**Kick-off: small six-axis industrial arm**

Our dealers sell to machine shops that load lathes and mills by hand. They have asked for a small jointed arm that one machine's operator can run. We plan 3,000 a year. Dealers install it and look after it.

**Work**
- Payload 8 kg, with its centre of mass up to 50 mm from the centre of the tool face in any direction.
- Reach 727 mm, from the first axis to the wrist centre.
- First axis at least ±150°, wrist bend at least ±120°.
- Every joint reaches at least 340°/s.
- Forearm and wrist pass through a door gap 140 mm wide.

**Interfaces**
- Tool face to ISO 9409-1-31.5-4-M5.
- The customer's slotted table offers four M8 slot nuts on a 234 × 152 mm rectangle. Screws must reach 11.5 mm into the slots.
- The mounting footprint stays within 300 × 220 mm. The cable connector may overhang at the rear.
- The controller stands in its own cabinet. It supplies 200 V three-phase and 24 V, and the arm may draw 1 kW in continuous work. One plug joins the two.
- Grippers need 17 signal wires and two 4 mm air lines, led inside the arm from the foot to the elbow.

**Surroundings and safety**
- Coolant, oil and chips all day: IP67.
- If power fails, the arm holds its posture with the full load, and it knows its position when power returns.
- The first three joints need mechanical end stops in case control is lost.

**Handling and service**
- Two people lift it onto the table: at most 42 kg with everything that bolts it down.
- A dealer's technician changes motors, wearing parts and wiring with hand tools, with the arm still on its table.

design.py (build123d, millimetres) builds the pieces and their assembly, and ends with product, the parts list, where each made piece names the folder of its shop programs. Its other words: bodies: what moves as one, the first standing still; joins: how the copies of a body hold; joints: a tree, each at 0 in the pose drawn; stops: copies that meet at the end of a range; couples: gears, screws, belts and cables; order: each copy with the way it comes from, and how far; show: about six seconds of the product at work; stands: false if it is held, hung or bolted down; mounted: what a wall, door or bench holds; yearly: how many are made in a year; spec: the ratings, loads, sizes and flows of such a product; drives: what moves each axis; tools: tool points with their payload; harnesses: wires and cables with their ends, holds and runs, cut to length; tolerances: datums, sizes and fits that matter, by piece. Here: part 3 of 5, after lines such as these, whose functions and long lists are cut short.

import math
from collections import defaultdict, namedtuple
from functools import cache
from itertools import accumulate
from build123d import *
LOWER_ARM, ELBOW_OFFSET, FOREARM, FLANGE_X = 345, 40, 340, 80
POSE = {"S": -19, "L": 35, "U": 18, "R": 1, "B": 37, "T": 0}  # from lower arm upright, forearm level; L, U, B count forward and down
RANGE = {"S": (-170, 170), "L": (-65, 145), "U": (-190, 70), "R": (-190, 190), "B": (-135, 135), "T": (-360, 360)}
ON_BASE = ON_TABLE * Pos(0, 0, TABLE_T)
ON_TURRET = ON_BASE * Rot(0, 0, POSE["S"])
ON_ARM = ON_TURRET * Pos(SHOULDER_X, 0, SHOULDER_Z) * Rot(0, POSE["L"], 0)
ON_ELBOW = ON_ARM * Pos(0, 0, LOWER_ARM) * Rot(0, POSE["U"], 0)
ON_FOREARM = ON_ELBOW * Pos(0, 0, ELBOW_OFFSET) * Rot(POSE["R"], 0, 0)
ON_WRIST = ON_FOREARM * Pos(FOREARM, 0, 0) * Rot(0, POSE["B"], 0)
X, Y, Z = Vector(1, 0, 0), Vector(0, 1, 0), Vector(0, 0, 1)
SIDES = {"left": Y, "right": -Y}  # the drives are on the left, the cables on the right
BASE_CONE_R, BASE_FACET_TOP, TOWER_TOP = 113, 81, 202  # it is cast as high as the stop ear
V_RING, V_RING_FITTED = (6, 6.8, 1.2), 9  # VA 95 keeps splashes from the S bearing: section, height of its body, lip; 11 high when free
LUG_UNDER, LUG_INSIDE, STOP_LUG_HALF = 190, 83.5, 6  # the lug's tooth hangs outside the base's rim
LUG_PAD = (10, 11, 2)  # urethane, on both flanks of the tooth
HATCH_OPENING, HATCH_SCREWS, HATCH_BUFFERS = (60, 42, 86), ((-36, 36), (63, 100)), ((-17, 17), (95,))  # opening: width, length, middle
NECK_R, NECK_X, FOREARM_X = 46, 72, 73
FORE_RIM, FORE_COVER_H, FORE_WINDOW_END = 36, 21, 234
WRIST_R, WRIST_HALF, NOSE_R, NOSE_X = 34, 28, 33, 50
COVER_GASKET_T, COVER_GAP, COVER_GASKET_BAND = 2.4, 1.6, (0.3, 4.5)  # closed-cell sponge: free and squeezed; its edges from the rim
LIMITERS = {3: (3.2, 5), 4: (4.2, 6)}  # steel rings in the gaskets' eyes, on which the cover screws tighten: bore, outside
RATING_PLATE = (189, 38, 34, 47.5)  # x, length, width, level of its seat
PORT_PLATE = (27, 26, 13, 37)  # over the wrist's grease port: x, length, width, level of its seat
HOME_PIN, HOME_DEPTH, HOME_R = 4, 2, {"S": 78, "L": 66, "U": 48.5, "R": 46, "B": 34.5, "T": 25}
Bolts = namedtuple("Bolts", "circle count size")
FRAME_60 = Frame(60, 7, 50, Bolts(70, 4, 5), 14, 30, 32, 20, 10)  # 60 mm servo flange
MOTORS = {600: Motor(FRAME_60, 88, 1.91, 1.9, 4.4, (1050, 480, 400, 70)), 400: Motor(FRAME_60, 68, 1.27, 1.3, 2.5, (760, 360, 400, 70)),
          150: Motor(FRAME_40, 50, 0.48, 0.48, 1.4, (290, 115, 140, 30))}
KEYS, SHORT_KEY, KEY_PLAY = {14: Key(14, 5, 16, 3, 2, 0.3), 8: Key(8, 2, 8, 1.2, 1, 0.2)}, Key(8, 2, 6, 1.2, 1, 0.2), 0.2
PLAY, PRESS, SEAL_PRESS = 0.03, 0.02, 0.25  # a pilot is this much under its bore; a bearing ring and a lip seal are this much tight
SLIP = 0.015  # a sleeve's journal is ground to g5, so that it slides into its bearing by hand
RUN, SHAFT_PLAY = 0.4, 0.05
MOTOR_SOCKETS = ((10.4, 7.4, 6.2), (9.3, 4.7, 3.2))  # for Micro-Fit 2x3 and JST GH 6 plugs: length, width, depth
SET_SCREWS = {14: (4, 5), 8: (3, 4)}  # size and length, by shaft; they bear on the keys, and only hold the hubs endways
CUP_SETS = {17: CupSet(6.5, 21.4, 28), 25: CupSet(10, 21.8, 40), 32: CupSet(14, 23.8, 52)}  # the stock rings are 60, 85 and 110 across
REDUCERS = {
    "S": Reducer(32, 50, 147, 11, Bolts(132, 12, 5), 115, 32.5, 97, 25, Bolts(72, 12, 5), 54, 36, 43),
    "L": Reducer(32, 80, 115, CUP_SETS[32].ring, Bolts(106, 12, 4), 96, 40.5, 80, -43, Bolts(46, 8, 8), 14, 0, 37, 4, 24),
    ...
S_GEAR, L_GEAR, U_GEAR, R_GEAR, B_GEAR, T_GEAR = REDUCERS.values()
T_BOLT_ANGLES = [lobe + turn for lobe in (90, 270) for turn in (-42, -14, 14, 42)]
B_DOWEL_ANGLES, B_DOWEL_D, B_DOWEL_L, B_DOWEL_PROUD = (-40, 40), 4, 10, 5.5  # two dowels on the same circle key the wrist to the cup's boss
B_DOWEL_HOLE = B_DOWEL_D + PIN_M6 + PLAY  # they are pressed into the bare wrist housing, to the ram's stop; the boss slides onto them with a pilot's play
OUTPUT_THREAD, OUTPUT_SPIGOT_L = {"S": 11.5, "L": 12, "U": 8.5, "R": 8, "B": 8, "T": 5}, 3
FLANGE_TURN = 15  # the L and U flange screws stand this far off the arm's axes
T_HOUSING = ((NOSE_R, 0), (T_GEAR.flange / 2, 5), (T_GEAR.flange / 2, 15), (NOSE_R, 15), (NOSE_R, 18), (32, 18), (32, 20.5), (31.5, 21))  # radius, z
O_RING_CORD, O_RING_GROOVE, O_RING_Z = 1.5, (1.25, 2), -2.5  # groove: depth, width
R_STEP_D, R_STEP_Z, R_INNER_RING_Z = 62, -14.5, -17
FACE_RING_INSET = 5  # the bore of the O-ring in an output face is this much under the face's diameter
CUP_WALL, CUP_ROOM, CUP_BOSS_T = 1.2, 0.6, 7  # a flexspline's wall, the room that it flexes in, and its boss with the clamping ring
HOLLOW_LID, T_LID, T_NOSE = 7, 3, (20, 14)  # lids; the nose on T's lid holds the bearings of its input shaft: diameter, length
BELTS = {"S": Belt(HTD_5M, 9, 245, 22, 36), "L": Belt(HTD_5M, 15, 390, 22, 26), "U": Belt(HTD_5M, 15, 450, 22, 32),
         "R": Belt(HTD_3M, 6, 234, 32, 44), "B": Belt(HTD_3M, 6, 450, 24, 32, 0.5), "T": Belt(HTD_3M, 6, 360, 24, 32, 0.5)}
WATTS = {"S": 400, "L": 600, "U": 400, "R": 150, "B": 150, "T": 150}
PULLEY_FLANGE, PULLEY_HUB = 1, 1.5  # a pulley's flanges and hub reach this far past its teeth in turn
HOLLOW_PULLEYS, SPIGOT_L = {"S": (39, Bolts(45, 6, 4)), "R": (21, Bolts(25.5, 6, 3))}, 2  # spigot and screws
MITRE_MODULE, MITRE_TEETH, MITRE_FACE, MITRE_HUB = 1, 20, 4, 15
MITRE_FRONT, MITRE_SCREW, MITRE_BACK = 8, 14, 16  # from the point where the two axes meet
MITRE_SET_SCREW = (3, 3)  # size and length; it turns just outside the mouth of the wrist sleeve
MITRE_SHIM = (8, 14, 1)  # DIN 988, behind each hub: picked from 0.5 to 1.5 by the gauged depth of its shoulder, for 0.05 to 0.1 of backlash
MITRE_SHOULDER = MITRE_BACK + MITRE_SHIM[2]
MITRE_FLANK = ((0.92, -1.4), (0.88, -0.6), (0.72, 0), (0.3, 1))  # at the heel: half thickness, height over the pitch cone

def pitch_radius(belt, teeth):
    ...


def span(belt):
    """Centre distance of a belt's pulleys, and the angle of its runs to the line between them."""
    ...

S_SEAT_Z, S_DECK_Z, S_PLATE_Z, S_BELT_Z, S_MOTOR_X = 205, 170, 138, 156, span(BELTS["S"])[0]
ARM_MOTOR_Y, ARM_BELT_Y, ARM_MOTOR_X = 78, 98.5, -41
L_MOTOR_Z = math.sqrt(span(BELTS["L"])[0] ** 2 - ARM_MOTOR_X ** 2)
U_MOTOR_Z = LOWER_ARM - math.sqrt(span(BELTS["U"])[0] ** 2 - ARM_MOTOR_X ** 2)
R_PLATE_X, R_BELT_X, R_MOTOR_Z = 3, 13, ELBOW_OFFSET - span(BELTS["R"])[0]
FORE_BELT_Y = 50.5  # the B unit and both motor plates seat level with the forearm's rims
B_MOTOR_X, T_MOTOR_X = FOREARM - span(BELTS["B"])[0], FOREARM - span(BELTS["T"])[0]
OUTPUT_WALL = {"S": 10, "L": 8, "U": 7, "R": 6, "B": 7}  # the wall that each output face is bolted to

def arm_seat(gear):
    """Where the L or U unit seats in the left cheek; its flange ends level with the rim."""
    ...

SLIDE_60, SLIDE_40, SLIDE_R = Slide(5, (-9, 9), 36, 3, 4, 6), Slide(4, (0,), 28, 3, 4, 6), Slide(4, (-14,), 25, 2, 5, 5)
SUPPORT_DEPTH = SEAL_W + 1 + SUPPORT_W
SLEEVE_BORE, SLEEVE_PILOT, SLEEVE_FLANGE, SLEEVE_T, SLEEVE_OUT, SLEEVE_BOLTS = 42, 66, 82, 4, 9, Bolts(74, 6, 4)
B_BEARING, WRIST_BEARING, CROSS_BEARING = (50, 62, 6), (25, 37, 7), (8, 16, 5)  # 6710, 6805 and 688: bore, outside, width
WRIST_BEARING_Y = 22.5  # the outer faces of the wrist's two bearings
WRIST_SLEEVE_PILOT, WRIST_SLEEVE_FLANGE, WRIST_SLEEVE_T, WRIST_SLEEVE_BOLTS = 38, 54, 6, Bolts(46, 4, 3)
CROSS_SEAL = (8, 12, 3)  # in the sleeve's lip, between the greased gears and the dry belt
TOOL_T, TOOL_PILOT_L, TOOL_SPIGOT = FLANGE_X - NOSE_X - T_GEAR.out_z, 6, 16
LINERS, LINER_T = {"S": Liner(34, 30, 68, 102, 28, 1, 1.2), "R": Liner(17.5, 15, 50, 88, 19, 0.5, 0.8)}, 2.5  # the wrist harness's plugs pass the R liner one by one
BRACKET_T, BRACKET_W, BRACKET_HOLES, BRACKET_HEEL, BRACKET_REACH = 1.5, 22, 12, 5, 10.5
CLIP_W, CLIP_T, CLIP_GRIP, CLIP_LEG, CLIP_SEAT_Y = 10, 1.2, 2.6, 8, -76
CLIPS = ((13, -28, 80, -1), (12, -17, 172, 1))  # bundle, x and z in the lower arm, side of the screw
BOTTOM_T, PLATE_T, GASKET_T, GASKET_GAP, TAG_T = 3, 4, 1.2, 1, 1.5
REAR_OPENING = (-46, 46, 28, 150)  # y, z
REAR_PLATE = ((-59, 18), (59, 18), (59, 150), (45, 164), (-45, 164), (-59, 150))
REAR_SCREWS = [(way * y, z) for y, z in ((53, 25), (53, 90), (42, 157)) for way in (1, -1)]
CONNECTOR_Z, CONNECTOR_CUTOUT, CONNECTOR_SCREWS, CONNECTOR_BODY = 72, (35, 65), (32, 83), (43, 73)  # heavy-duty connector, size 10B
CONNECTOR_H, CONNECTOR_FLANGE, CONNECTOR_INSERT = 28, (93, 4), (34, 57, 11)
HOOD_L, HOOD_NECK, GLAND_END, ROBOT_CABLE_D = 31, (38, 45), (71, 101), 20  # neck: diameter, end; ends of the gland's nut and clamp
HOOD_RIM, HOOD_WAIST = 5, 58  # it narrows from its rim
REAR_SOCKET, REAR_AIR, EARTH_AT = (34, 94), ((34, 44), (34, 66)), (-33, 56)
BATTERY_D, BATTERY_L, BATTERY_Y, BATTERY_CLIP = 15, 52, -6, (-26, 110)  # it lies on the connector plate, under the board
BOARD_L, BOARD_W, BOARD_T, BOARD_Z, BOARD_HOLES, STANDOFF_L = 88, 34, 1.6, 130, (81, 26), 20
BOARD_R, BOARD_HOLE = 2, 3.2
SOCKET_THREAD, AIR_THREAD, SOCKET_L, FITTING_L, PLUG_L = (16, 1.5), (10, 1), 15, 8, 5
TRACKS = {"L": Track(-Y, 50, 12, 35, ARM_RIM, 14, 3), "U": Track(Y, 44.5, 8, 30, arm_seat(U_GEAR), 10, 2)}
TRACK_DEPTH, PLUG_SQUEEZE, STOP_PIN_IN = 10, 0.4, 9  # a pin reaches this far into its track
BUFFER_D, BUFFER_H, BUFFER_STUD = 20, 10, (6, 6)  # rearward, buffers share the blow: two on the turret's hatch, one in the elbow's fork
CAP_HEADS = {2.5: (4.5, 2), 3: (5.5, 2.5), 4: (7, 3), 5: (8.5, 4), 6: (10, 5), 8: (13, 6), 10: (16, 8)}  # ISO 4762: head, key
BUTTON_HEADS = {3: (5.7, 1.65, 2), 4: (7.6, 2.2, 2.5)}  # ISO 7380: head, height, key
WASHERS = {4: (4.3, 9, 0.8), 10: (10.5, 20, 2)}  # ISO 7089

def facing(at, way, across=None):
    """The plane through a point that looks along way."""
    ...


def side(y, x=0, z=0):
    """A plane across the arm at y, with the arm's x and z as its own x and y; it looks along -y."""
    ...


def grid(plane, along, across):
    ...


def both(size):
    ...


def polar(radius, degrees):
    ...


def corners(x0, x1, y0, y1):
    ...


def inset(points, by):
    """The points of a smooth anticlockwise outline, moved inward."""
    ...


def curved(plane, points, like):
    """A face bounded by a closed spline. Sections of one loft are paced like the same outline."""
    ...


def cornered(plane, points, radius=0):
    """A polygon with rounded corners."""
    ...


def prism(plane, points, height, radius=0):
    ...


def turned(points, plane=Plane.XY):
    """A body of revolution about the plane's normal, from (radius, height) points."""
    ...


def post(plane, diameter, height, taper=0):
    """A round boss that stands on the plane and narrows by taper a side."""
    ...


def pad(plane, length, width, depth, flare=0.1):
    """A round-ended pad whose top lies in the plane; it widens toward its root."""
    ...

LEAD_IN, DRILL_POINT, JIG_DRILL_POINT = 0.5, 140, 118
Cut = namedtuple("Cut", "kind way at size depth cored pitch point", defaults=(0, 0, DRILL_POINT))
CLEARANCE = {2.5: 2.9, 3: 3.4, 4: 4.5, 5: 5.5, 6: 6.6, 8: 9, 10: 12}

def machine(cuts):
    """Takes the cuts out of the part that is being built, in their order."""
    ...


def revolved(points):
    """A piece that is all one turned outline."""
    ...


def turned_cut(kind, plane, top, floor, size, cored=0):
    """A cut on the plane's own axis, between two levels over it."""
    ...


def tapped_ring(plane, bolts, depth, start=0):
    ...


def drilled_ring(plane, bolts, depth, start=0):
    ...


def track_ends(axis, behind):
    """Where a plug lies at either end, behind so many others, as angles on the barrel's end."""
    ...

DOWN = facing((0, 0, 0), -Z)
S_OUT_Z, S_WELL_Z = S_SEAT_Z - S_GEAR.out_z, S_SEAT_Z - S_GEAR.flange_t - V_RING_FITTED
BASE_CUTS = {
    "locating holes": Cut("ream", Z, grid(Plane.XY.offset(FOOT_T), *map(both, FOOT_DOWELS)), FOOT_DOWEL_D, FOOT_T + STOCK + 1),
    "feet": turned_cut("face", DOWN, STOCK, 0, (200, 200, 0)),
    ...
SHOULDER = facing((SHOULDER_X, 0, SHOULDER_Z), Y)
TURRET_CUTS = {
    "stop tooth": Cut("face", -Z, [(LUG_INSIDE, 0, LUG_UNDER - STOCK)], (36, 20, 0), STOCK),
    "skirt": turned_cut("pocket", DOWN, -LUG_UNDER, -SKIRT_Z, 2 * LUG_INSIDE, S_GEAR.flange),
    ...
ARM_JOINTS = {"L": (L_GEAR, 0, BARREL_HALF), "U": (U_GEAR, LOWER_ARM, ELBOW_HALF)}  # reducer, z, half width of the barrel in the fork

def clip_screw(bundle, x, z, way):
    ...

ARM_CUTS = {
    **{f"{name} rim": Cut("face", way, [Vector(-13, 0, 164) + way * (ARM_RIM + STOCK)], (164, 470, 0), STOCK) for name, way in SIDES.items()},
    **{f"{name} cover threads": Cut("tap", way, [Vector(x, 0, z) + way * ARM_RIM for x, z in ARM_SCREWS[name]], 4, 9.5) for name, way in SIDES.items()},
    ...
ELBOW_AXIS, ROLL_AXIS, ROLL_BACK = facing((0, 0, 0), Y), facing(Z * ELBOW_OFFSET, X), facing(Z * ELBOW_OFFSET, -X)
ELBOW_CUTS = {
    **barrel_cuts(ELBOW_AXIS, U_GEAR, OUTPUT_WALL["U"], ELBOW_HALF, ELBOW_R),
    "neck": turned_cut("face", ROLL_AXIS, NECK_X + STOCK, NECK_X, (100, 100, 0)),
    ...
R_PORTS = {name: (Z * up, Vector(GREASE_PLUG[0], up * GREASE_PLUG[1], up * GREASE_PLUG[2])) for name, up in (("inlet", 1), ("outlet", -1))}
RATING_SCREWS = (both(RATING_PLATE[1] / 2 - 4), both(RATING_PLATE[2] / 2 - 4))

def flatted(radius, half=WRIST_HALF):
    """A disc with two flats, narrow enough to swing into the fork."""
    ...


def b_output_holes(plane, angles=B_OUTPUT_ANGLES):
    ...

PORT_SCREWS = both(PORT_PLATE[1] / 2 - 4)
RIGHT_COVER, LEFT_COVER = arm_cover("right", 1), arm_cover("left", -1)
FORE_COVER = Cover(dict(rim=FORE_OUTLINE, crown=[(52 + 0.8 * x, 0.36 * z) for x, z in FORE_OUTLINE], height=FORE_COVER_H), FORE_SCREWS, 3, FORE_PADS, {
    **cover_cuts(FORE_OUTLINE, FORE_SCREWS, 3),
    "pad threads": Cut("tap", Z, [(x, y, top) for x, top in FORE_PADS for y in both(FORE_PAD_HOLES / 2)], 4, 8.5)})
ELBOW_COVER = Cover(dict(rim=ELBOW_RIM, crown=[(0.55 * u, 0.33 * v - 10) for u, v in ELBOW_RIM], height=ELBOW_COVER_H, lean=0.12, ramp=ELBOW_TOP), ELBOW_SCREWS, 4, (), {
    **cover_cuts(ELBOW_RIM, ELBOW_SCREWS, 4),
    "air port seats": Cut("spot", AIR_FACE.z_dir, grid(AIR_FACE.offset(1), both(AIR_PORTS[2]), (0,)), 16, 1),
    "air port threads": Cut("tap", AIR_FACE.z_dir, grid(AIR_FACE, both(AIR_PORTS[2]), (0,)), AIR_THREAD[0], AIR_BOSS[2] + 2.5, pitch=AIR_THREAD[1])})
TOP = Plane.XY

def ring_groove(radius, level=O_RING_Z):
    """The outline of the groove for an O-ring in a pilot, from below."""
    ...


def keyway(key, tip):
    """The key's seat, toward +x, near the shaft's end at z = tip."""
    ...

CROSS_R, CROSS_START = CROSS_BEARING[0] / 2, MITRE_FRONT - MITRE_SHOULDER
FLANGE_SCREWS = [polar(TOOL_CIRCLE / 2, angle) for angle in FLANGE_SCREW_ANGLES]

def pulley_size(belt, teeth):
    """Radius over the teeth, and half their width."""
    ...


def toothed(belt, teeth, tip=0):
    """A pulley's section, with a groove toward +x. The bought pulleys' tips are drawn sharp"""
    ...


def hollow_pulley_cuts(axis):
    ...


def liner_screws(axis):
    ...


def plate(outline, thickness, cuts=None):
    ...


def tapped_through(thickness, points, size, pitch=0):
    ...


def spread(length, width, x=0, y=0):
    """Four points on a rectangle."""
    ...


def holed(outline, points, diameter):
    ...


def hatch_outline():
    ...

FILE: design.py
def make_hatch_gasket():
    return plate(hatch_outline() - cornered(TOP, spread(*HATCH_OPENING[:2], 0, HATCH_OPENING[2]), 10), GASKET_T)


# The connector plate's own x and y are the base's y and z; its inner face looks up.
REAR_CUTS = {"connector threads": tapped_through(PLATE_T, spread(*CONNECTOR_SCREWS, 0, CONNECTOR_Z), 4),
             "earth thread": tapped_through(PLATE_T, [EARTH_AT], 4),
             "battery clip thread": tapped_through(PLATE_T, [(BATTERY_CLIP[0], BATTERY_CLIP[1] - BATTERY_D / 2 - CLIP_LEG)], 4),
             "standoff threads": tapped_through(PLATE_T, spread(*BOARD_HOLES, 0, BOARD_Z), 3),
             "socket thread": tapped_through(PLATE_T, [REAR_SOCKET], *SOCKET_THREAD),
             "air port threads": tapped_through(PLATE_T, REAR_AIR, *AIR_THREAD)}


def rear_outline(opening):
    return (holed(cornered(TOP, REAR_PLATE, 6), REAR_SCREWS, CLEARANCE[4]) - opening).face()


def connector_plate_outline():
    return rear_outline(cornered(TOP, spread(*CONNECTOR_CUTOUT, 0, CONNECTOR_Z), 2))


def make_connector_plate():
    return plate(connector_plate_outline(), PLATE_T, REAR_CUTS)


def make_connector_gasket():
    return plate(rear_outline(cornered(TOP, corners(*REAR_OPENING), 8)), GASKET_T)


def cover_gasket(cover):
    """A soft band under a cover's rim, with an eye round each screw's limiter"""
    rim = cover.shape["rim"]
    outer, inner = (curved(TOP, inset(rim, edge), rim) for edge in COVER_GASKET_BAND)
    with BuildSketch() as band:
        add(outer)
        add(holed(inner, cover.screws, 1.5 * cover.size + 6.5), mode=Mode.SUBTRACT)
    return plate(holed(band.face(), cover.screws, LIMITERS[cover.size][1]), COVER_GASKET_T)


def make_left_arm_gasket():
    return cover_gasket(LEFT_COVER)


def make_right_arm_gasket():
    return cover_gasket(RIGHT_COVER)


def make_elbow_gasket():
    return cover_gasket(ELBOW_COVER)


@cache
def make_forearm_gasket():
    return cover_gasket(FORE_COVER)


def make_rating_plate():
    return plate(holed(cornered(TOP, spread(*RATING_PLATE[1:3]), 3), grid(TOP, *RATING_SCREWS), CLEARANCE[3]), TAG_T)


def make_grease_port_plate():
    blank = holed(cornered(TOP, spread(*PORT_PLATE[1:3]), 3), grid(TOP, PORT_SCREWS, (0,)), CLEARANCE[3])
    return plate(holed(blank, [(0, 0)], CLEARANCE[4]), TAG_T)


def make_encoder_board():
    """Makes the encoders' 5 V, passes their data on and joins the backup battery"""
    return plate(holed(cornered(TOP, spread(BOARD_L, BOARD_W), BOARD_R), spread(*BOARD_HOLES), BOARD_HOLE), BOARD_T)


# ---------------------------------------------------------------- bought servo motors: mounting face on z = 0, shaft up
MotorParts = namedtuple("MotorParts", "stator rotor brake encoder")


def motor_holes(frame):
    return drilled_ring(TOP, frame.bolts, frame.flange, 45)


def motor_sockets(watts):
    """The mouths of the power and the encoder socket, which look along +y."""
    frame, length = MOTORS[watts].frame, MOTORS[watts].stator
    return [Vector(x, frame.socket, -length - frame.brake - frame.encoder / 2) for x in both(8)]


@cache
def servo_motor(watts):
    frame, length = MOTORS[watts].frame, MOTORS[watts].stator
    shaft_r, magnet_r, end = frame.shaft / 2, 0.27 * frame.width, -length - frame.brake
    with BuildSketch() as section:  # the corners are left out for the screws
        RectangleRounded(frame.width, frame.width, 4)
        with PolarLocations(frame.bolts.circle / 2 + 6, 4, 45):
            Circle(7.5 + 0.75 * frame.bolts.size, mode=Mode.SUBTRACT)
    with BuildPart() as stator:
        extrude(section.face(), length, dir=-Z)
        add(prism(TOP, spread(frame.width, frame.width), -frame.flange, 2))
        add(post(TOP, frame.pilot - PLAY, 2.5))
        Hole(shaft_r + SHAFT_PLAY)
        add(post(DOWN.offset(frame.flange + 1), 2 * (magnet_r + RUN), length - frame.flange), mode=Mode.SUBTRACT)
        machine({"screw holes": motor_holes(frame)})
    with BuildPart() as rotor:
        add(turned([(0, end + 1), (shaft_r, end + 1), (shaft_r, frame.shaft_l - LEAD_IN), (shaft_r - LEAD_IN, frame.shaft_l), (0, frame.shaft_l)]))
        add(post(DOWN.offset(frame.flange + 1 + RUN), 2 * magnet_r, length - frame.flange - 1 - 2 * RUN))
        machine({"keyway": keyway(KEYS[frame.shaft], frame.shaft_l)})
    with BuildPart() as brake:
        extrude(TOP.offset(-length) * section.face(), frame.brake, dir=-Z)
        add(post(TOP.offset(end), 2 * (shaft_r + SHAFT_PLAY), frame.brake), mode=Mode.SUBTRACT)
    with BuildPart() as encoder:
        add(prism(TOP.offset(end), corners(*both(0.42 * frame.width), -0.28 * frame.width, frame.socket), -frame.encoder, 3))
        machine({at: Cut("pocket", Y, [at], (*size[:2], 0), size[2]) for at, size in zip(map(tuple, motor_sockets(watts)), MOTOR_SOCKETS)})
    return MotorParts(stator.part, rotor.part, brake.part, encoder.part)


# ---------------------------------------------------------------- bought strain wave units; only the T unit's housing can be seen
# Teeth, rollers, seals and input bearings inside them are only indicated
GearParts = namedtuple("GearParts", "housing flexspline wave_generator")


def output_face(gear):
    return facing(Z * gear.out_z, Z * math.copysign(1, gear.out_z))


def cup_radius(gear):
    """A gear's size is its pitch diameter in tenths of an inch."""
    return gear.size * 2.54 / 2


def reducer_cuts(axis):
    """The holes in a unit's three parts."""
    gear = REDUCERS[axis]
    housing = {"screw holes": drilled_ring(TOP.offset(gear.flange_t), gear.bolts, gear.flange_t - 0.5)}
    output = {"threads": tapped_ring(output_face(gear), gear.out_bolts, OUTPUT_THREAD[axis])}
    if gear.bore:
        spigot, bolts = HOLLOW_PULLEYS[axis]
        housing["liner threads"] = Cut("tap", -Z, [(*at, -gear.depth) for at in liner_screws(axis)], 3, 6.5)
        shaft = {"register": turned_cut("pocket", TOP, gear.tip, gear.tip - SPIGOT_L - 0.5, spigot), "threads": tapped_ring(TOP.offset(gear.tip), bolts, 9.5)}
    else:
        shaft = {"keyway": keyway(SHORT_KEY if axis in "BT" else KEYS[gear.shaft], gear.tip)}
    if gear.lid:  # inlet and outlet lie on either side of the belt
        housing["ports"] = tapped_ring(TOP.offset(gear.flange_t + gear.lid), Bolts(round(2 * cup_radius(gear)) - 3.5, 2, 3), gear.lid + 1, 90 * (gear is B_GEAR))
    if gear is R_GEAR:
        housing |= {name: Cut("drill", -X * way.Z, [(-at.Z, -at.Y, FOREARM_X - at.X)], 3.3, 25) for name, (way, at) in R_PORTS.items()}
    if gear is B_GEAR:
        output = {"threads": output["threads"]._replace(at=b_output_holes(output_face(gear))),
                  "dowel holes": Cut("spot", -Z, b_output_holes(output_face(gear), B_DOWEL_ANGLES), B_DOWEL_HOLE, B_DOWEL_PROUD + 0.5)}
    if gear is T_GEAR:
        seats = [(*polar(gear.bolts.circle / 2, angle), gear.out_z) for angle in T_BOLT_ANGLES]
        housing = {"screw holes": Cut("spot", Z, seats, CLEARANCE[3], gear.out_z), "counterbores": Cut("spot", Z, seats, 5.8, gear.out_z - gear.flange_t),
                   "home hole": Cut("spot", Z, [(0, -HOME_R["T"], gear.out_z)], HOME_PIN, HOME_DEPTH + 1)}
        output = {"threads": output["threads"]._replace(at=[(*at, gear.out_z) for at in FLANGE_SCREWS]),
                  "register": turned_cut("pocket", TOP, gear.out_z, gear.out_z - SPIGOT_L - 0.5, TOOL_SPIGOT)}
    return GearParts(housing, output, shaft)


def reducer_outside(gear):
    """A housing's outline, from the end of its body to the end of its head."""
    body_r = (gear.body - PLAY) / 2
    foot = [(body_r - LEAD_IN, -gear.depth), (body_r, 1 - gear.depth)]
    head = T_HOUSING if gear is T_GEAR else ((gear.flange / 2, 0), (gear.flange / 2, gear.flange_t))
    if gear.lid:
        head += ((gear.body / 2, gear.flange_t), (gear.body / 2, gear.flange_t + gear.lid))
    if gear is B_GEAR:  # the journal for the wrist's bearing
        journal_r, shoulder = (B_BEARING[0] - SLIP) / 2, WRIST_BEARING_Y - FORE_RIM
        foot = [(journal_r - LEAD_IN, -gear.depth), (journal_r, 1 - gear.depth), (journal_r, shoulder), (body_r - 0.2, shoulder), (body_r, shoulder + 0.8)]
    if gear is R_GEAR:  # the step for its inner O-ring
        step_r = (R_STEP_D - PLAY) / 2
        foot = [(step_r - LEAD_IN, -gear.depth), (step_r, 1 - gear.depth), *ring_groove(step_r, R_INNER_RING_Z), (step_r, R_STEP_Z + LEAD_IN),
                (body_r - LEAD_IN, R_STEP_Z + LEAD_IN), (body_r, R_STEP_Z + 2 * LEAD_IN)]
    return [(0, -gear.depth), *foot, *ring_groove(body_r), (body_r, 0), *head, (0, head[-1][1])]


def inward(gear):
    """The plane on the output face that looks into a unit, and how far in its housing begins and ends."""
    outside = reducer_outside(gear)
    return facing(Z * gear.out_z, -output_face(gear).z_dir), *sorted(abs(gear.out_z - z) for _, z in (outside[0], outside[-1]))


def roller_race(gear, race, gap=0):
    """The outline of an output ring, up to the end of its crossed rollers."""
    radius, roller = (gear.out_d - PLAY) / 2 + gap, gear.size / 8
    return [(radius, 0), (radius, race - roller), (radius + roller, race), (radius, race + roller)]


def face_groove(gear):
    (deep, wide), radius = O_RING_GROOVE, (gear.out_d - FACE_RING_INSET + O_RING_CORD) / 2
    return turned(corners(radius - wide / 2, radius + wide / 2, 0, deep), inward(gear)[0])


def hollow_unit(axis):
    gear, cuts = REDUCERS[axis], reducer_cuts(axis)
    (inside, mouth, back), cup_r, out_r = inward(gear), cup_radius(gear), (gear.out_d - PLAY) / 2
    race, lid = mouth + 2 + gear.size / 8, back - HOLLOW_LID
    floor = roller_race(gear, race)[-1][1] + 1

    def cup(gap, end):
        return turned([(0, 0), *roller_race(gear, race, gap), (out_r + gap, floor + gap), (cup_r + gap, floor + gap), (cup_r + gap, end), (0, end)], inside)

    with BuildPart() as housing:
        add(turned(reducer_outside(gear)))
        add(cup(SHAFT_PLAY, lid), mode=Mode.SUBTRACT)
        Hole(LINERS[axis].outside / 2 + 0.15)
        chamfer(housing.edges().group_by(Axis.Z)[0].sort_by(SortBy.RADIUS)[0], LINERS[axis].root)  # clears the liner's root
        machine(cuts.housing)
    with BuildPart() as flexspline:
        add(cup(0, lid - RUN))
        add([post(inside.offset(floor), 2 * (cup_r - CUP_WALL), back), face_groove(gear)], mode=Mode.SUBTRACT)
        Hole(gear.shaft / 2 + SHAFT_PLAY)
        machine(cuts.flexspline)
    with BuildPart() as generator:
        cam = inside.offset((floor + lid) / 2 - 1)
        add(post(cam, 2 * (cup_r - CUP_WALL - RUN), (lid - floor) / 2 + 1 - RUN))
        add(post(TOP.offset(cam.origin.Z), gear.shaft, gear.tip - cam.origin.Z))
        Hole(gear.bore / 2)
        machine(cuts.wave_generator)
    return GearParts(housing.part, flexspline.part, generator.part)


def cup_unit(axis):
    """From the output face inward: the crossed rollers, the cup's boss and floor, the circular spline, the lid. The input shaft runs in the lid and in the boss."""
    gear, cuts = REDUCERS[axis], reducer_cuts(axis)
    (inside, mouth, back), stock = inward(gear), CUP_SETS[gear.size]
    cup_r, boss_r, neck = cup_radius(gear), stock.boss / 2, gear.shaft + 3
    lid = back - (gear.lid or T_LID)
    spline = lid - stock.ring
    boss = spline - stock.cup
    floor, race, stub = boss + 1, (mouth + boss) / 2, inside.offset(boss + CUP_BOSS_T / 2)
    hub = post(inside.offset(lid), neck + 10, -stock.ring / 2)
    with BuildPart() as housing:
        add(turned(reducer_outside(gear)))
        add(turned([(0, boss), (cup_r + CUP_ROOM, boss), (cup_r + CUP_ROOM, spline), (cup_r + SHAFT_PLAY, spline), (cup_r + SHAFT_PLAY, lid), (0, lid)], inside), mode=Mode.SUBTRACT)
        add(hub)
        if gear is not B_GEAR:
            rollers = roller_race(gear, race, SHAFT_PLAY)
            add(turned([(0, 0), *rollers, (rollers[0][0], boss), (0, boss)], inside), mode=Mode.SUBTRACT)
        if gear is T_GEAR:
            add(post(inside.offset(back), *T_NOSE))
            extrude(flatted(gear.flange), gear.flange, both=True, mode=Mode.INTERSECT)
        Hole(neck / 2 + SHAFT_PLAY)
        machine(cuts.housing)
    with BuildPart() as flexspline:
        add(turned([(0, 0), (boss_r, 0), (boss_r, floor), (cup_r, floor), (cup_r, lid - RUN), (cup_r - CUP_WALL, lid - RUN), (cup_r - CUP_WALL, floor + CUP_WALL),
                    (boss_r, floor + CUP_WALL), (boss_r, boss + CUP_BOSS_T), (0, boss + CUP_BOSS_T)], inside))
        if gear is not B_GEAR:
            rollers = roller_race(gear, race)
            add(turned([(0, 0), *rollers, (rollers[0][0], boss), (0, boss)], inside))
        if axis in FACE_RINGS:
            add(face_groove(gear), mode=Mode.SUBTRACT)
        if gear.spigot:
            radius = (gear.spigot - SLIP) / 2
            add(turned([(0, 0), (radius, 0), (radius, LEAD_IN - OUTPUT_SPIGOT_L), (radius - LEAD_IN, -OUTPUT_SPIGOT_L), (0, -OUTPUT_SPIGOT_L)], inside))
        add(post(stub, gear.shaft + 2 * SHAFT_PLAY, CUP_BOSS_T), mode=Mode.SUBTRACT)
        machine(cuts.flexspline)
    with BuildPart() as generator:
        cam = inside.offset(spline - 1)
        add(post(cam, 2 * (cup_r - CUP_WALL - RUN), stock.ring + 1 - RUN))
        add(post(inside.offset(lid), neck + 10 + 2 * RUN, -stock.ring / 2 - RUN), mode=Mode.SUBTRACT)
        shoulder = MITRE_SHOULDER - NOSE_X if gear is T_GEAR else gear.flange_t + gear.lid + 0.5
        for diameter, start, end in ((gear.shaft, stub.offset(RUN).origin.Z, gear.tip), (neck, cam.origin.Z, shoulder)):
            add(post(TOP.offset(start), diameter, end - start))
        machine(cuts.wave_generator)
    return GearParts(housing.part, flexspline.part, generator.part)


@cache
def reducer(axis):
    return hollow_unit(axis) if REDUCERS[axis].bore else cup_unit(axis)


FACE_RINGS = "SLUR"  # these output faces lie between a wet room and a dry one
PILOTS = {**{axis: gear.body for axis, gear in REDUCERS.items()}, "R inner": R_STEP_D, "Cable sleeve": SLEEVE_PILOT, "Wrist sleeve": WRIST_SLEEVE_PILOT}
O_RINGS = {**{f"{name} O-ring": pilot - 2 * O_RING_GROOVE[0] for name, pilot in PILOTS.items()},  # bores as fitted: those on pilots are stretched by 0.5
           **{f"{axis} output O-ring": REDUCERS[axis].out_d - FACE_RING_INSET for axis in FACE_RINGS}}


def make_o_ring(name):
    with BuildPart() as seal:
        Torus((O_RINGS[name] + O_RING_CORD) / 2, O_RING_CORD / 2)
    return seal.part


# ---------------------------------------------------------------- bought belts, pulleys and gears
def belt_way(belt):
    """The pitch line from the driven pulley at the origin round the motor's on +x: (centre, radius, first angle, arc) of each wrap, and a free run's length."""
    apart, slant = span(belt)
    small, large = pitch_radius(belt, belt.driver), pitch_radius(belt, belt.driven)
    return ((0, large, math.pi / 2 - slant, large * (math.pi + 2 * slant)), (apart, small, slant - math.pi / 2, small * (math.pi - 2 * slant))), apart * math.cos(slant)


def belt_point(belt, along, out):
    wraps, run = belt_way(belt)
    along %= belt.length
    for centre, radius, first, arc in wraps:
        if along <= arc + run + 1e-6:
            angle, straight = first + min(along, arc) / radius, max(along - arc, 0)
            return centre + (radius + out) * math.cos(angle) - straight * math.sin(angle), (radius + out) * math.sin(angle) + straight * math.cos(angle)
        along -= arc + run


def belt_phases(belt):
    """How far the driven and the driving pulley are turned, so that their grooves take the belt's teeth."""
    ((_, _, first, arc), (_, small, second, _)), run = belt_way(belt)
    return math.degrees(first), math.degrees(second + -(arc + run) % belt.tooth.pitch / small)


def make_belt(axis):
    belt, tooth = BELTS[axis], BELTS[axis].tooth
    ((*_, large_arc), (*_, small_arc)), run = belt_way(belt)
    root, tip = (0.44 * tooth.groove, -tooth.inside), (0.21 * tooth.groove, -tooth.inside - tooth.height)
    flanks = [(way * half, out) for way, (half, out) in ((-1, root), (-1, tip), (1, tip), (1, root))]
    with BuildPart() as loop:
        with BuildSketch():
            with BuildLine():
                wraps = [ThreePointArc(*(belt_point(belt, start + share * arc, tooth.back) for share in (0, 0.5, 1)))
                         for start, arc in ((0, large_arc), (large_arc + run, small_arc))]
                Line(wraps[0] @ 1, wraps[1] @ 0)
                Line(wraps[1] @ 1, wraps[0] @ 0)
            make_face()
            Polygon(*(belt_point(belt, at + half, out) for at in range(0, belt.length, tooth.pitch) for half, out in flanks), align=None, mode=Mode.SUBTRACT)
        extrude(amount=belt.width / 2, both=True)
    return loop.part


def key_top(key):
    return key.shaft / 2 - key.sunk + key.width


def hub_keyway(key):
    """Broaches the part that is being built, toward +x."""
    add(prism(TOP.offset(-20), corners(0, key_top(key) + KEY_PLAY, *both(key.width / 2)), 40), mode=Mode.SUBTRACT)


@cache
def make_key(key):
    with BuildPart() as piece:
        with BuildSketch():
            SlotOverall(key.length, key.width)
        extrude(amount=key.width)
        chamfer(piece.faces().filter_by(Plane.XY).edges(), key.edge)
    return piece.part


def set_screw_hole(bore, radius, z=0):
    return {"set screw": Cut("tap", X, [(radius, 0, z)], SET_SCREWS[bore][0], radius - bore / 2)}


def pulley_cuts(belt, teeth, bore):
    return set_screw_hole(bore, pulley_size(belt, teeth)[0])


@cache
def make_pulley(belt, teeth, bore):
    """The belt's middle lies on z = 0, a hub below it. Only the motor's pulley has hub and flanges, so that the belt slides off the other."""
    radius, half = pulley_size(belt, teeth)
    with BuildPart() as pulley:
        extrude(toothed(belt, teeth), half, both=True)
        if teeth == belt.driver:
            add([post(plane.offset(half), 2 * (radius + belt.tooth.rim), PULLEY_FLANGE) for plane in (TOP, DOWN)])
            add(post(DOWN.offset(half), 1.75 * bore, PULLEY_FLANGE + PULLEY_HUB))
        Hole(bore / 2)
        hub_keyway(KEYS[bore])
        machine(pulley_cuts(belt, teeth, bore))
    return pulley.part


MITRE_CUTS = set_screw_hole(2 * CROSS_R, MITRE_HUB / 2, MITRE_SCREW)


@cache
def make_mitre_gear():
    """The pitch cone's apex is the origin, and a tooth points to +x."""
    heel, lean = MITRE_MODULE * MITRE_TEETH / 2, math.sqrt(0.5)
    toe = 1 - MITRE_FACE * lean / heel
    root_r, root_z = heel - 1.25 * MITRE_MODULE * lean, heel + 1.25 * MITRE_MODULE * lean
    flanks = [*MITRE_FLANK, *((-half, up) for half, up in reversed(MITRE_FLANK))]
    section = [Vector(heel + up * lean, half, heel - up * lean) for half, up in flanks]
    tooth = Solid.make_loft([Wire.make_polygon([point * share for point in section]) for share in (toe + 0.01, 0.99)], True)
    with BuildPart() as gear:
        add(turned([(CROSS_R, toe * root_z), (toe * root_r, toe * root_z), (root_r, root_z), (MITRE_HUB / 2, MITRE_SCREW - 2), (MITRE_HUB / 2, MITRE_BACK), (CROSS_R, MITRE_BACK)]))
        with PolarLocations(0, MITRE_TEETH):
            add(tooth)
        hub_keyway(SHORT_KEY)
        machine(MITRE_CUTS)
    return gear.part


# ---------------------------------------------------------------- bought bearings, seals and fasteners
def make_bearing_ring(size, outer):
    """The outer ring is drawn with the shields and balls, which lie in the inner ring's groove."""
    bore, outside, width = size
    parting, seat = bore / 2 + 0.16 * (outside - bore) + SHAFT_PLAY * outer, (outside if outer else bore) / 2
    groove = [(parting, 0.3 * width), (parting - 0.1 * width, width / 2), (parting, 0.7 * width)]
    return revolved([(seat, 0), (parting, 0), *groove, (parting, width), (seat, width)])


def make_lip_seal(size, width):
    """For a journal and a bore of that size; its open side looks down."""
    lip, rim = size[0] / 2, (size[1] + SEAL_PRESS) / 2
    wall = (rim - lip) / 4
    return revolved([(lip + 0.8 * wall, width), (rim, width), (rim, 0.8), (rim - 0.5, 0), (rim - wall, 0), (rim - wall, width - wall), (lip + 1.3 * wall, width - wall),
                     (lip + 1.6 * wall, 0.5), (lip + 0.8 * wall, 0.5), (lip, wall), (lip, wall + 0.5)])


def make_cross_shaft_seal():
    lip, rim, width = CROSS_SEAL[0] / 2, (CROSS_SEAL[1] + SEAL_PRESS) / 2, CROSS_SEAL[2]
    return revolved([(lip + 0.5, width), (rim, width), (rim, 0.4), (rim - 0.3, 0), (rim - 0.8, 0), (rim - 0.8, width - 1), (lip + 0.9, width - 1),
                     (lip + 0.6, 0.3), (lip, 0.6), (lip, 1)])


def make_v_ring():
    """Drawn as fitted: its bore of 86 is stretched over the S unit's output ring, and its lip is bent 2 mm down by the turning flange."""
    (section, body, lip), bore, height = V_RING, (S_GEAR.out_d - SEAL_PRESS) / 2, V_RING_FITTED + SEAL_PRESS
    return revolved([(bore, 0), (bore + section - 2, 0), (bore + section, body), (bore + 2, body), (bore + section + 0.5, height - lip),
                     (bore + section, height), (bore, body + 0.5)])


@cache
def make_pin(diameter, length):
    """A dowel, or a plug cut from rod."""
    with BuildPart() as pin:
        add(post(TOP, diameter, length))
        chamfer(pin.edges().filter_by(GeomType.CIRCLE), LEAD_IN)
    return pin.part


@cache
def make_limiter(size):
    return revolved(corners(LIMITERS[size][0] / 2, LIMITERS[size][1] / 2, 0, COVER_GAP))


def make_mitre_shim():
    bore, outside, thickness = MITRE_SHIM
    return revolved(corners(bore / 2, outside / 2, 0, thickness))


def make_lug_pad():
    return plate(cornered(TOP, spread(*LUG_PAD[:2]), 1), LUG_PAD[2])


def key_socket(top, across_flats, depth):
    """Sinks a hexagon socket into the part that is being built."""
    add(prism(TOP.offset(top), [polar(across_flats / math.sqrt(3), angle) for angle in range(0, 360, 60)], -depth), mode=Mode.SUBTRACT)


def hexagon(plane, across_flats, height):
    return prism(plane, [polar(across_flats / math.sqrt(3), angle) for angle in range(30, 360, 60)], height)


def shank(size, length):
    return [(size / 2, 0), (size / 2, 0.12 * size - length), (0.38 * size, -length), (0, -length)]


@cache
def make_cap_screw(size, length):
    head, key = CAP_HEADS[size]
    with BuildPart() as screw:
        add(turned([(0, size), (head / 2 - size / 10, size), (head / 2, 0.9 * size), (head / 2, 0), *shank(size, length)]))
        key_socket(size, key, 0.55 * size)
    return screw.part


@cache
def make_button_screw(size, length):
    head, height, key = BUTTON_HEADS[size]
    with BuildPart() as screw:
        with BuildSketch(Plane.XZ):
            with BuildLine():
                Polyline((head / 2, 0.15 * height), (head / 2, 0), *shank(size, length), (0, height), (0.42 * size, height))
                RadiusArc((0.42 * size, height), (head / 2, 0.15 * height), size)
            make_face()
        revolve(axis=Axis.Z)
        key_socket(height, key, 0.6 * height)
    return screw.part


@cache
def make_set_screw(size, length):
    with BuildPart() as screw:
        add(turned([(0, 0), *shank(size, length)]))
        key_socket(0, size / 2, size / 2)
    return screw.part


@cache
def make_washer(size):
    bore, outside, thickness = WASHERS[size]
    return revolved(corners(bore / 2, outside / 2, 0, thickness))


def make_blanking_plug():
    with BuildPart() as plug:
        add(turned([(0, 2.5), (3.4, 2.5), (3.75, 2), (3.75, 0), *shank(5, PLUG_L)]))
        key_socket(2.5, 3, 2)
    return plug.part


def make_standoff():
    with BuildPart() as standoff:
        add(hexagon(TOP, 5.5, STANDOFF_L))
        add(post(DOWN, 3, PLATE_T))
        add(post(TOP.offset(STANDOFF_L - 8), 3, 8), mode=Mode.SUBTRACT)
    return standoff.part


def make_buffer():
    return revolved([(0, BUFFER_H), (BUFFER_D / 2 - 1.5, BUFFER_H), (BUFFER_D / 2, BUFFER_H - 2), (BUFFER_D / 2, 0), *shank(*BUFFER_STUD)])


def make_p_clip(bundle):
    """It lies on z = 0 and holds along y; its screw is at +x."""
    loop, bend, end = (bundle + CLIP_T) / 2, 1 + CLIP_T / 2, bundle / 2 + CLIP_LEG + 5
    centre, upper = loop + CLIP_T / 2, CLIP_GRIP - CLIP_T / 2
    fall = math.degrees(math.asin((centre - upper - bend) / (loop + bend)))
    knee = polar(loop + bend, fall)[0]
    with BuildPart() as clip:
        with BuildLine(Plane.XZ) as band:
            Line((end, CLIP_T / 2), (0, CLIP_T / 2))
            CenterArc((0, centre), loop, -90, -270 - fall)
            CenterArc((knee, upper + bend), bend, 180 - fall, 90 + fall)
            Line((knee, upper), (end, upper))
        with BuildSketch(facing((end, 0, CLIP_T / 2), -X)):
            Rectangle(CLIP_W, CLIP_T)
        sweep(path=band.line)
        with Locations((bundle / 2 + CLIP_LEG, 0)):
            Hole(2.2)
    return clip.part


# ---------------------------------------------------------------- bought connectors and fittings: each seats on z = 0, with the outside above
def make_connector_housing():
    (width, length), (flange_l, flange_t) = CONNECTOR_BODY, CONNECTOR_FLANGE
    with BuildPart() as housing:
        extrude(holed(cornered(TOP, spread(width, flange_l), 4), spread(*CONNECTOR_SCREWS), CLEARANCE[4]), flange_t, dir=Z)
        add(prism(TOP, spread(width, length), CONNECTOR_H, 5))
        add(prism(TOP, spread(*CONNECTOR_INSERT[:2]), CONNECTOR_H, 2), mode=Mode.SUBTRACT)
    return housing.part


def make_connector_flange_gasket():
    outline = holed(cornered(TOP, spread(CONNECTOR_BODY[0], CONNECTOR_FLANGE[0]), 4), spread(*CONNECTOR_SCREWS), CLEARANCE[4])
    return plate(outline - cornered(TOP, spread(*CONNECTOR_CUTOUT), 2), GASKET_T)


def make_connector_insert():
    width, length, behind = CONNECTOR_INSERT
    with BuildPart() as insert:
        add(prism(TOP.offset(-behind), spread(width, length), behind + CONNECTOR_H, 2))
    return insert.part

def make_connector_lever():
    """The bail that draws the hood on; it is drawn shut, without its pivots"""
    half, top = CONNECTOR_BODY[0] / 2, CONNECTOR_FLANGE[0] / 2 + 2
    with BuildPart() as lever:
        add(prism(Plane.YZ.offset(-half - 1.5), [(-6, 10), (top + 3, 14), (top + 3, 40), (top - 4, 42), (14, 28), (-6, 24)], 2 * half + 3, 3))
        add(prism(TOP, corners(*both(half), -top, top), 2 * CONNECTOR_H, 4), mode=Mode.SUBTRACT)
        add(prism(side(2 * top), corners(*both(half - 6), 20, 34), 2 * top, 3), mode=Mode.SUBTRACT)
    return lever.part


def make_connector_hood():
    """With its gland and cable clamp; it stands on the housing."""
    (neck_d, neck_end), (nut_end, clamp_end) = HOOD_NECK, GLAND_END
    with BuildPart() as hood:
        add(prism(TOP, spread(*CONNECTOR_BODY), HOOD_RIM, 5))
        loft([cornered(TOP.offset(HOOD_RIM), spread(*CONNECTOR_BODY), 5), cornered(TOP.offset(HOOD_L), spread(CONNECTOR_BODY[0], HOOD_WAIST), 5),
              cornered(TOP.offset(HOOD_L + 5), spread(neck_d + 3, neck_d + 8), 9), cornered(TOP.offset(neck_end), spread(neck_d + 1, neck_d + 3), 12)], ruled=True)
        add(post(TOP.offset(neck_end), neck_d - 6, clamp_end - neck_end - 12))
        add(hexagon(TOP.offset(neck_end + 2), neck_d - 2, 10))
        add(hexagon(TOP.offset(nut_end - 10), neck_d - 2, 18))
        add(pad(facing(Z * clamp_end, Z, Y), neck_d + 2, ROBOT_CABLE_D + 6, 12, 0))
        add([post(facing((-16, y, clamp_end - 6), X), 7, 32) for y in both(14)])
        add(post(TOP.offset(clamp_end - 2), ROBOT_CABLE_D, 2), mode=Mode.SUBTRACT)
    return hood.part


def make_user_socket():
    with BuildPart() as socket:
        add(hexagon(TOP, 20, 2))
        add(turned([(0, 4), (7, 4), (7.5, 3.5), (7.5, 0), *shank(SOCKET_THREAD[0], SOCKET_L)]))
    return socket.part


def make_air_union():
    with BuildPart() as union:
        add(hexagon(TOP, 13, 2.5))
        add(turned([(0, 0), *shank(AIR_THREAD[0], FITTING_L)]))
        add(post(TOP.offset(-2.5), 5, 5), mode=Mode.SUBTRACT)
        Hole(1.25)
    return union.part


def make_battery():
    with BuildPart() as battery:
        Cylinder(BATTERY_D / 2, BATTERY_L)
        fillet(battery.edges().filter_by(GeomType.CIRCLE), 1)
    return battery.part


# ---------------------------------------------------------------- layout: where each copy sits, on which body, and at which step
PLACES, BODIES, JOINS, JOINTS, COUPLES, DRIVES = defaultdict(list), {"base": []}, [], [], [], []
LINKS = {"base": ON_BASE, "turret": ON_TURRET, "lower arm": ON_ARM, "elbow": ON_ELBOW, "forearm": ON_FOREARM, "wrist": ON_WRIST, "flange": ON_WRIST}
PARENT, CHILD = dict(zip(POSE, LINKS)), dict(zip(POSE, list(LINKS)[1:]))
RATINGS = {"S": (76, 200, 455), "L": (125, 300, 385), "U": (55, 98, 520), "R": (17, 34, 550), "B": (17, 34, 550), "T": (10, 16, 1000)}  # N m rated and peak, deg/s
MOTOR_AT, ENCODERS, HOLDERS = {}, {}, {}


def on(link, plane):
    return LINKS[link] * plane.location


def listed(vector):
    return [round(value, 4) for value in vector]


def point(place, at=(0, 0, 0)):
    return listed((place * Pos(at)).position)


def heading(place, way=Z):
    return listed((place * Pos(way)).position - place.position)


def put(body, name, places, travel):
    """A step of the order: copies of a piece come from above their seats, or from below if travel is negative."""
    places = places if isinstance(places, list) else [places]
    copies = [f"{name}-{len(PLACES[name]) + k + 1}" for k in range(len(places))]
    PLACES[name] += places
    BODIES.setdefault(body, []).extend(copies)
    return {"put": copies, "from": heading(places[0], Z * math.copysign(1, travel)), "travel": abs(travel)}


def together(*steps):
    return {**steps[0], "put": [copy for step in steps for copy in step["put"]]}


def group(name, steps, place, travel, way=Z):
    """Steps that are built aside, and the step that brings the whole in."""
    return [{"group": name, "steps": steps}, {"put": ["@" + name], "from": heading(place, way), "travel": travel}]


def last(name):
    return f"{name}-{len(PLACES[name])}"


def seats(place, cut, lift=0):
    return [place * facing(Vector(at) + cut.way * lift, cut.way).location for at in cut.at]


def screws(body, length, place, cut, grip, kind="Cap screw"):
    """Screws in the threads of a cut, through grip mm of other pieces."""
    return put(body, f"{kind} M{cut.size}x{length}", seats(place, cut, grip), length + 1)


def washered_screws(body, length, place, cut, grip, kind="Cap screw"):
    return [put(body, f"Washer M{cut.size}", seats(place, cut, grip), 3), screws(body, length, place, cut, grip + WASHERS[cut.size][2], kind)]


def hinge(name, parent, child, place, way=Z):
    JOINTS.append({"name": name, "type": "hinge", "on": parent, "moves": child, "at": point(place), "axis": heading(place, way)})
    if name in RANGE:
        JOINTS[-1]["range"] = [end - POSE[name] for end in RANGE[name]]


def press(*names):
    JOINS.append([*map(last, names), "press"])


def bearing(name, outer_body, inner_body, place, travel):
    return together(put(outer_body, f"{name} outer ring", place, travel), put(inner_body, f"{name} inner ring", place, travel))


def o_ring(body, name, place, level=O_RING_Z):
    return {"put": put(body, f"{name} O-ring", place * Pos(0, 0, level), 1)["put"], "in_place": "opened"}  # a closed ring, stretched over its pilot


def fit_reducer(axis, housing_at, output_at, turn):
    """A strain wave unit with its O-rings. At S, L and R the flexspline stands still and the housing turns."""
    gear, name = REDUCERS[axis], f"{axis} reducer"
    housing_body, output_body = (CHILD[axis], PARENT[axis]) if gear.bore else (PARENT[axis], CHILD[axis])
    way = -Z if gear.bore else Z
    hinge(axis, PARENT[axis], CHILD[axis], housing_at if axis in "SRT" else LINKS[CHILD[axis]], way if axis in "SRT" else Y)
    hinge(f"{axis} input", PARENT[axis], f"{axis} input", housing_at, way)
    COUPLES.append({"follows": f"{axis} input", "drive": axis, "ratio": gear.ratio + 1 if gear.bore else -gear.ratio,
                    "between": [f"{name} wave generator-1", f"{name} {'housing' if gear.bore else 'flexspline'}-1"], "unit": True})
    if axis == "L":  # its motor rides in the lower arm
        housing_body, output_body = output_body, housing_body
        JOINTS[-1]["on"], COUPLES[-1]["ratio"] = housing_body, gear.ratio
    steps = [together(put(housing_body, f"{name} housing", housing_at, 10), put(output_body, f"{name} flexspline", output_at, 10),
                      put(f"{axis} input", f"{name} wave generator", Location(housing_at.position, turn.orientation), 10)),
             o_ring(housing_body, axis, housing_at)]
    if gear is R_GEAR:
        steps.append(o_ring(housing_body, "R inner", housing_at, R_INNER_RING_Z))
    if gear.lid:
        steps.append(put(housing_body, "Lubricant plug", seats(housing_at, reducer_cuts(axis).housing["ports"]), 6))
    if axis in FACE_RINGS:
        steps.append(put(output_body, f"{axis} output O-ring", output_at * output_face(gear).offset(O_RING_CORD / 2 - O_RING_GROOVE[0]).location, 30))
    return steps


def set_screw(body, place, bore, screw=None):
    size, length = screw or SET_SCREWS[bore]
    return put(body, f"Set screw M{size}x{length}", place * facing(X * (key_top(KEYS[bore]) + length), X).location, 16)


def pulley_name(belt, teeth):
    return f"{'Pulley' if teeth == belt.driver else 'Plain pulley'} {belt.tooth.pitch}M {teeth}T x {belt.width}"


def fit_key(body, key, shaft, tip):
    """Into the keyway of the last shaft of that name."""
    floor, = seats(PLACES[shaft][-1], keyway(key, tip), -key.sunk)
    return put(body, f"Key {key.width}x{key.width}x{key.length}", floor * Rot(0, 0, 90), key.width)


def fit_pulley(body, axis, teeth, place, shaft, tip, key=None):
    bore = MOTORS[WATTS[axis]].frame.shaft
    return [fit_key(body, key or KEYS[bore], shaft, tip), put(body, pulley_name(BELTS[axis], teeth), place, 30), set_screw(body, place, bore)]


def fit_bracket(hold, body, place, length=5, name="Cable bracket", kind="Cap screw"):
    """A cable bracket with its two screws."""
    steps = [put(body, name, place, 10), screws(body, length, place, Cut("tap", Z, grid(TOP, (0,), both(BRACKET_HOLES / 2)), 3, 0), BRACKET_T, kind)]
    HOLDERS[hold] = last(name), place
    return steps


# A belt stage in its link: the driven axis at the belt's middle, the motor's face with x along its slots, and the turn of the motor that points its sockets.
Stage = namedtuple("Stage", "link driven motor turn")
STAGES = {
    "S": Stage("base", (0, 0, S_BELT_Z), facing((S_MOTOR_X, 0, S_PLATE_Z - SLIDE_60.thickness), Z), 90),
    "L": Stage("lower arm", (0, ARM_BELT_Y, 0), facing((ARM_MOTOR_X, ARM_MOTOR_Y, L_MOTOR_Z), Y, Z), 0),
    "U": Stage("lower arm", (0, ARM_BELT_Y, LOWER_ARM), facing((ARM_MOTOR_X, ARM_MOTOR_Y, U_MOTOR_Z), Y, Z), 0),
    "R": Stage("elbow", (R_BELT_X, 0, ELBOW_OFFSET), facing((R_PLATE_X - SLIDE_R.thickness, 0, R_MOTOR_Z), X, Z), -90),
    "B": Stage("forearm", (FOREARM, FORE_BELT_Y, 0), facing((B_MOTOR_X, FORE_RIM, 0), Y), 180),
    "T": Stage("forearm", (FOREARM, -FORE_BELT_Y, 0), facing((T_MOTOR_X, -FORE_RIM, 0), -Y), 0),
}


def stage_places(axis):
    """The places of a stage's belt, driven pulley and motor pulley."""
    link, driven, motor, _ = STAGES[axis]
    belt = on(link, facing(driven, motor.z_dir, motor.origin - Vector(driven).project_to_plane(motor)))
    large, small = belt_phases(BELTS[axis])
    return belt, belt * Rot(0, 0, large), belt * Pos(span(BELTS[axis])[0], 0, 0) * Rot(0, 0, small)


def fit_drive(axis, plate_name, driven_body, driven_name):
    """A motor on its plate, built aside, and its belt."""
    (link, _, face, turn), belt, rotor = STAGES[axis], BELTS[axis], f"{axis} rotor"
    name, frame, plate_at = f"Motor {WATTS[axis]} W", MOTORS[WATTS[axis]].frame, on(link, face)
    belt_at, _, pulley_at = stage_places(axis)
    MOTOR_AT[axis] = place = plate_at * Rot(0, 0, turn)
    bolts = motor_holes(frame)._replace(way=-Z, size=frame.bolts.size)
    driven = last(driven_name)
    steps = [put(link, plate_name, plate_at, 10),
             together(*(put(link, f"{name} {part}", place, -40) for part in ("stator", "brake", "encoder")),
                      put(rotor, f"{name} rotor", Location(place.position, pulley_at.orientation), -40)),
             screws(link, 12 if frame is FRAME_60 else 10, place, bolts, frame.flange),
             *fit_pulley(rotor, axis, belt.driver, pulley_at, f"{name} rotor", frame.shaft_l)]
    hinge(rotor, link, rotor, place)
    COUPLES.append({"follows": rotor, "drive": driven_body, "between": [last(pulley_name(belt, belt.driver)), driven], "belt": f"{axis} belt-1"})
    DRIVES.append({"joint": axis, "by": [last(f"{name} stator"), last(f"{name} rotor")], **dict(zip(("rated", "peak", "speed"), RATINGS[axis])), "brake": True})
    ENCODERS[axis] = last(f"{name} encoder")
    return steps, {"put": put(link, f"{axis} belt", belt_at, 1)["put"], "in_place": "wound"}  # an endless belt, slipped on while the motor is slid in


def fit_hollow_reducer(axis, housing_at, output_at, hold, turn):
    """The S or R unit with its liner and cable bracket, brought into the link that it turns."""
    body, size = CHILD[axis], LINERS[axis]
    lid = housing_at * facing(-Z * REDUCERS[axis].depth, -Z).location * Rot(0, 0, turn)
    steps = [*fit_reducer(axis, housing_at, output_at, hollow_pulley_place(axis)), put(body, f"{axis} cable liner", lid, size.length),
             screws(body, 8, lid, Cut("tap", Z, liner_screws(axis)[2:], 3, 0), LINER_T),
             *fit_bracket(hold, body, lid * Pos(-size.screws, 0, LINER_T), 8)]
    return group(f"{axis} unit", steps, housing_at, 80)


def hollow_pulley_place(axis):
    return stage_places(axis)[1] * facing(Z * pulley_size(BELTS[axis], BELTS[axis].driven)[1], -Z).location


def fit_hollow_pulley(axis, length):
    place, holes = hollow_pulley_place(axis), hollow_pulley_cuts(axis)["screw holes"]
    return [put(f"{axis} input", f"{axis} input pulley", place, 25), screws(f"{axis} input", length, place, holes._replace(size=HOLLOW_PULLEYS[axis][1].size), 0)]


def output_screws(axis, body, place, length, washer=0):
    """They go in through the whole link, from its far side."""
    return {**screws(body, length, place, reducer_cuts(axis).flexspline["threads"], OUTPUT_WALL[axis] + washer), "travel": 200}


def fit_support(link, name, end):
    """The bearing, seal and sleeve at a barrel's cable end. The bearing is pressed in by its outer ring, and the sleeve slides in it. The seal's lip looks outward."""
    place = Location(on(link, end.offset(SLEEVE_OUT)).position, on("lower arm", end).orientation)
    steps = [bearing("Support bearing", link, "lower arm", on(link, end.offset(-SUPPORT_DEPTH)), 60),
             put(link, "Lip seal", on(link, facing(end.offset(-LEAD_IN).origin, -end.z_dir)), -50),
             *group(f"{link} sleeve", [put("lower arm", "Cable sleeve", place, 10), o_ring("lower arm", "Cable sleeve", place)], place, 50)]
    press("Lip seal", name)
    press("Support bearing outer ring", name)
    return steps


def stop_plugs(axis, link, casting, track):
    """The last plug of each row is pressed into the track's end. Only the flanks touch the others, so a spot of glue keeps them from wandering."""
    floor = facing(track.at[0], track.way).offset(-TRACK_DEPTH)
    steps = [put(link, f"{axis} stop plug", [on(link, floor) * Pos(polar(TRACKS[axis].radius, angle)) for angle in track_ends(axis, behind)], 15)
             for behind in range(TRACKS[axis].plugs)]
    JOINS.extend([copy, last(casting), "press" if step is steps[-1] else "glue"] for step in steps for copy in step["put"])
    return steps


def lug_pad(way):
    step = put("turret", "Stop pad", on("turret", facing(Vector(LUG_INSIDE + 1 + LUG_PAD[0] / 2, 0, (LUG_UNDER + TOWER_TOP) / 2) + way * STOP_LUG_HALF, way)), 5)
    JOINS.append([*step["put"], last("Turret"), "glue"])
    return step


def pad_plugs(body, place, cut):
    return put(body, "Pad plug", seats(place, cut, -0.5), 6)


def build_s_axis():
    seat = DOWN.offset(-S_SEAT_Z)
    turret = [put("turret", "Turret", ON_TURRET, 10), *fit_hollow_reducer("S", on("turret", seat), on("base", seat), "turret", 0),
              screws("turret", 20, ON_TURRET, TURRET_CUTS["flange threads"], S_GEAR.flange_t),
              *(pad_plugs("turret", ON_TURRET, TURRET_CUTS[f"{name} pad threads"]) for name in SIDES), *map(lug_pad, SIDES.values()),
              *stop_plugs("L", "turret", "Turret", TURRET_CUTS["stop track"]), put("base", "V-ring seal", ON_BASE * Pos(0, 0, S_WELL_Z), -20)]
    press("V-ring seal", "S reducer flexspline")
    steps = [put("base", "Base", ON_BASE, 10), *group("turret", turret, ON_BASE, 80), output_screws("S", "base", on("base", seat), 20), *fit_hollow_pulley("S", 20)]
    drive, belt = fit_drive("S", "Large motor plate", "S input", "S input pulley")
    return [*steps, *group("S drive", drive, ON_BASE, 180, -Z), belt, *washered_screws("base", 14, ON_BASE, BASE_CUTS["motor plate threads"], SLIDE_60.thickness)]


def build_arm_joint(axis, link, casting, centre, flange_screw, output_screw):
    """The L or U unit goes in through the left cheek and is bolted through the right one; then the sleeve closes that side."""
    (gear, z, half), track = ARM_JOINTS[axis], TRACKS[axis]
    housing_at = on("lower arm", facing((0, arm_seat(gear), z), Y)) * Rot(0, 0, FLANGE_TURN)
    output_at = on(link, centre.offset(arm_seat(gear))) * Rot(0, 0, 180 / gear.out_bolts.count)
    steps = [put("lower arm", f"{axis} stop pin", seats(ON_ARM, ARM_CUTS[f"{axis} stop pin hole"], half - STOP_PIN_IN - track.seat), 45),
             *group(f"{axis} unit", fit_reducer(axis, housing_at, output_at, stage_places(axis)[1]), housing_at, 60),
             screws("lower arm", flange_screw, ON_ARM, ARM_CUTS[f"{axis} flange threads"], gear.flange_t), output_screws(axis, link, output_at, output_screw),
             *fit_support(link, casting, facing(centre.origin, -Y).offset(half)),
             screws("lower arm", 10, ON_ARM, ARM_CUTS[f"{axis} sleeve threads"], SLEEVE_T, "Thread lock screw"),
             *fit_pulley(f"{axis} input", axis, BELTS[axis].driven, stage_places(axis)[1], f"{axis} reducer wave generator", gear.tip)]
    press(f"{axis} stop pin", "Lower arm")
    drive, belt = fit_drive(axis, "Large motor plate", f"{axis} input", pulley_name(BELTS[axis], BELTS[axis].driven))
    return [*steps, *group(f"{axis} drive", drive, housing_at, 170), belt, *washered_screws("lower arm", 14, ON_ARM, ARM_CUTS[f"{axis} motor plate threads"], SLIDE_60.thickness)]


def build_lower_arm():
    arm = [put("lower arm", "Lower arm", ON_ARM, 10), put("lower arm", "Stop buffer", seats(ON_ARM, ARM_CUTS["buffer thread"]), 10)]
    return [*group("lower arm", arm, ON_ARM, 150), *build_arm_joint("L", "turret", "Turret", SHOULDER, 22, 18)]


def clip_harness():
    """The P-clips are sprung over the harness once it lies in the lower arm, and screwed shut."""
    steps = []
    for hold, clip in zip(("shoulder", "arm"), CLIPS):
        place = on("lower arm", facing(clip_screw(*clip), -Y, X * clip[3])) * Pos(-clip[0] / 2 - CLIP_LEG, 0, 0)
        steps.append(put("lower arm", f"P-clip {clip[0]}", place, 20))
        HOLDERS[hold] = last(f"P-clip {clip[0]}"), place * Pos(0, 0, clip[0] / 2 + CLIP_T)
    return steps + washered_screws("lower arm", 10, ON_ARM, ARM_CUTS["clip threads"], CLIP_GRIP)


def build_elbow():
    elbow = [put("elbow", "Elbow housing", ON_ELBOW, 10), put("elbow", "User socket", seats(ON_ELBOW, ELBOW_CUTS["socket thread"]), 12),
             *stop_plugs("U", "elbow", "Elbow housing", ELBOW_CUTS["stop track"])]
    return [*group("elbow", elbow, ON_ARM, 130), *build_arm_joint("U", "elbow", "Elbow housing", ELBOW_AXIS, 20, 14)]


def fit_mitre_gear(body, place, shaft, tip):
    return [put(body, "Mitre shim", place * Pos(0, 0, MITRE_BACK), -12), fit_key(body, SHORT_KEY, shaft, tip),
            put(body, "Mitre gear", place, -12), set_screw(body, place * Pos(0, 0, MITRE_SCREW), 2 * CROSS_R, MITRE_SET_SCREW)]
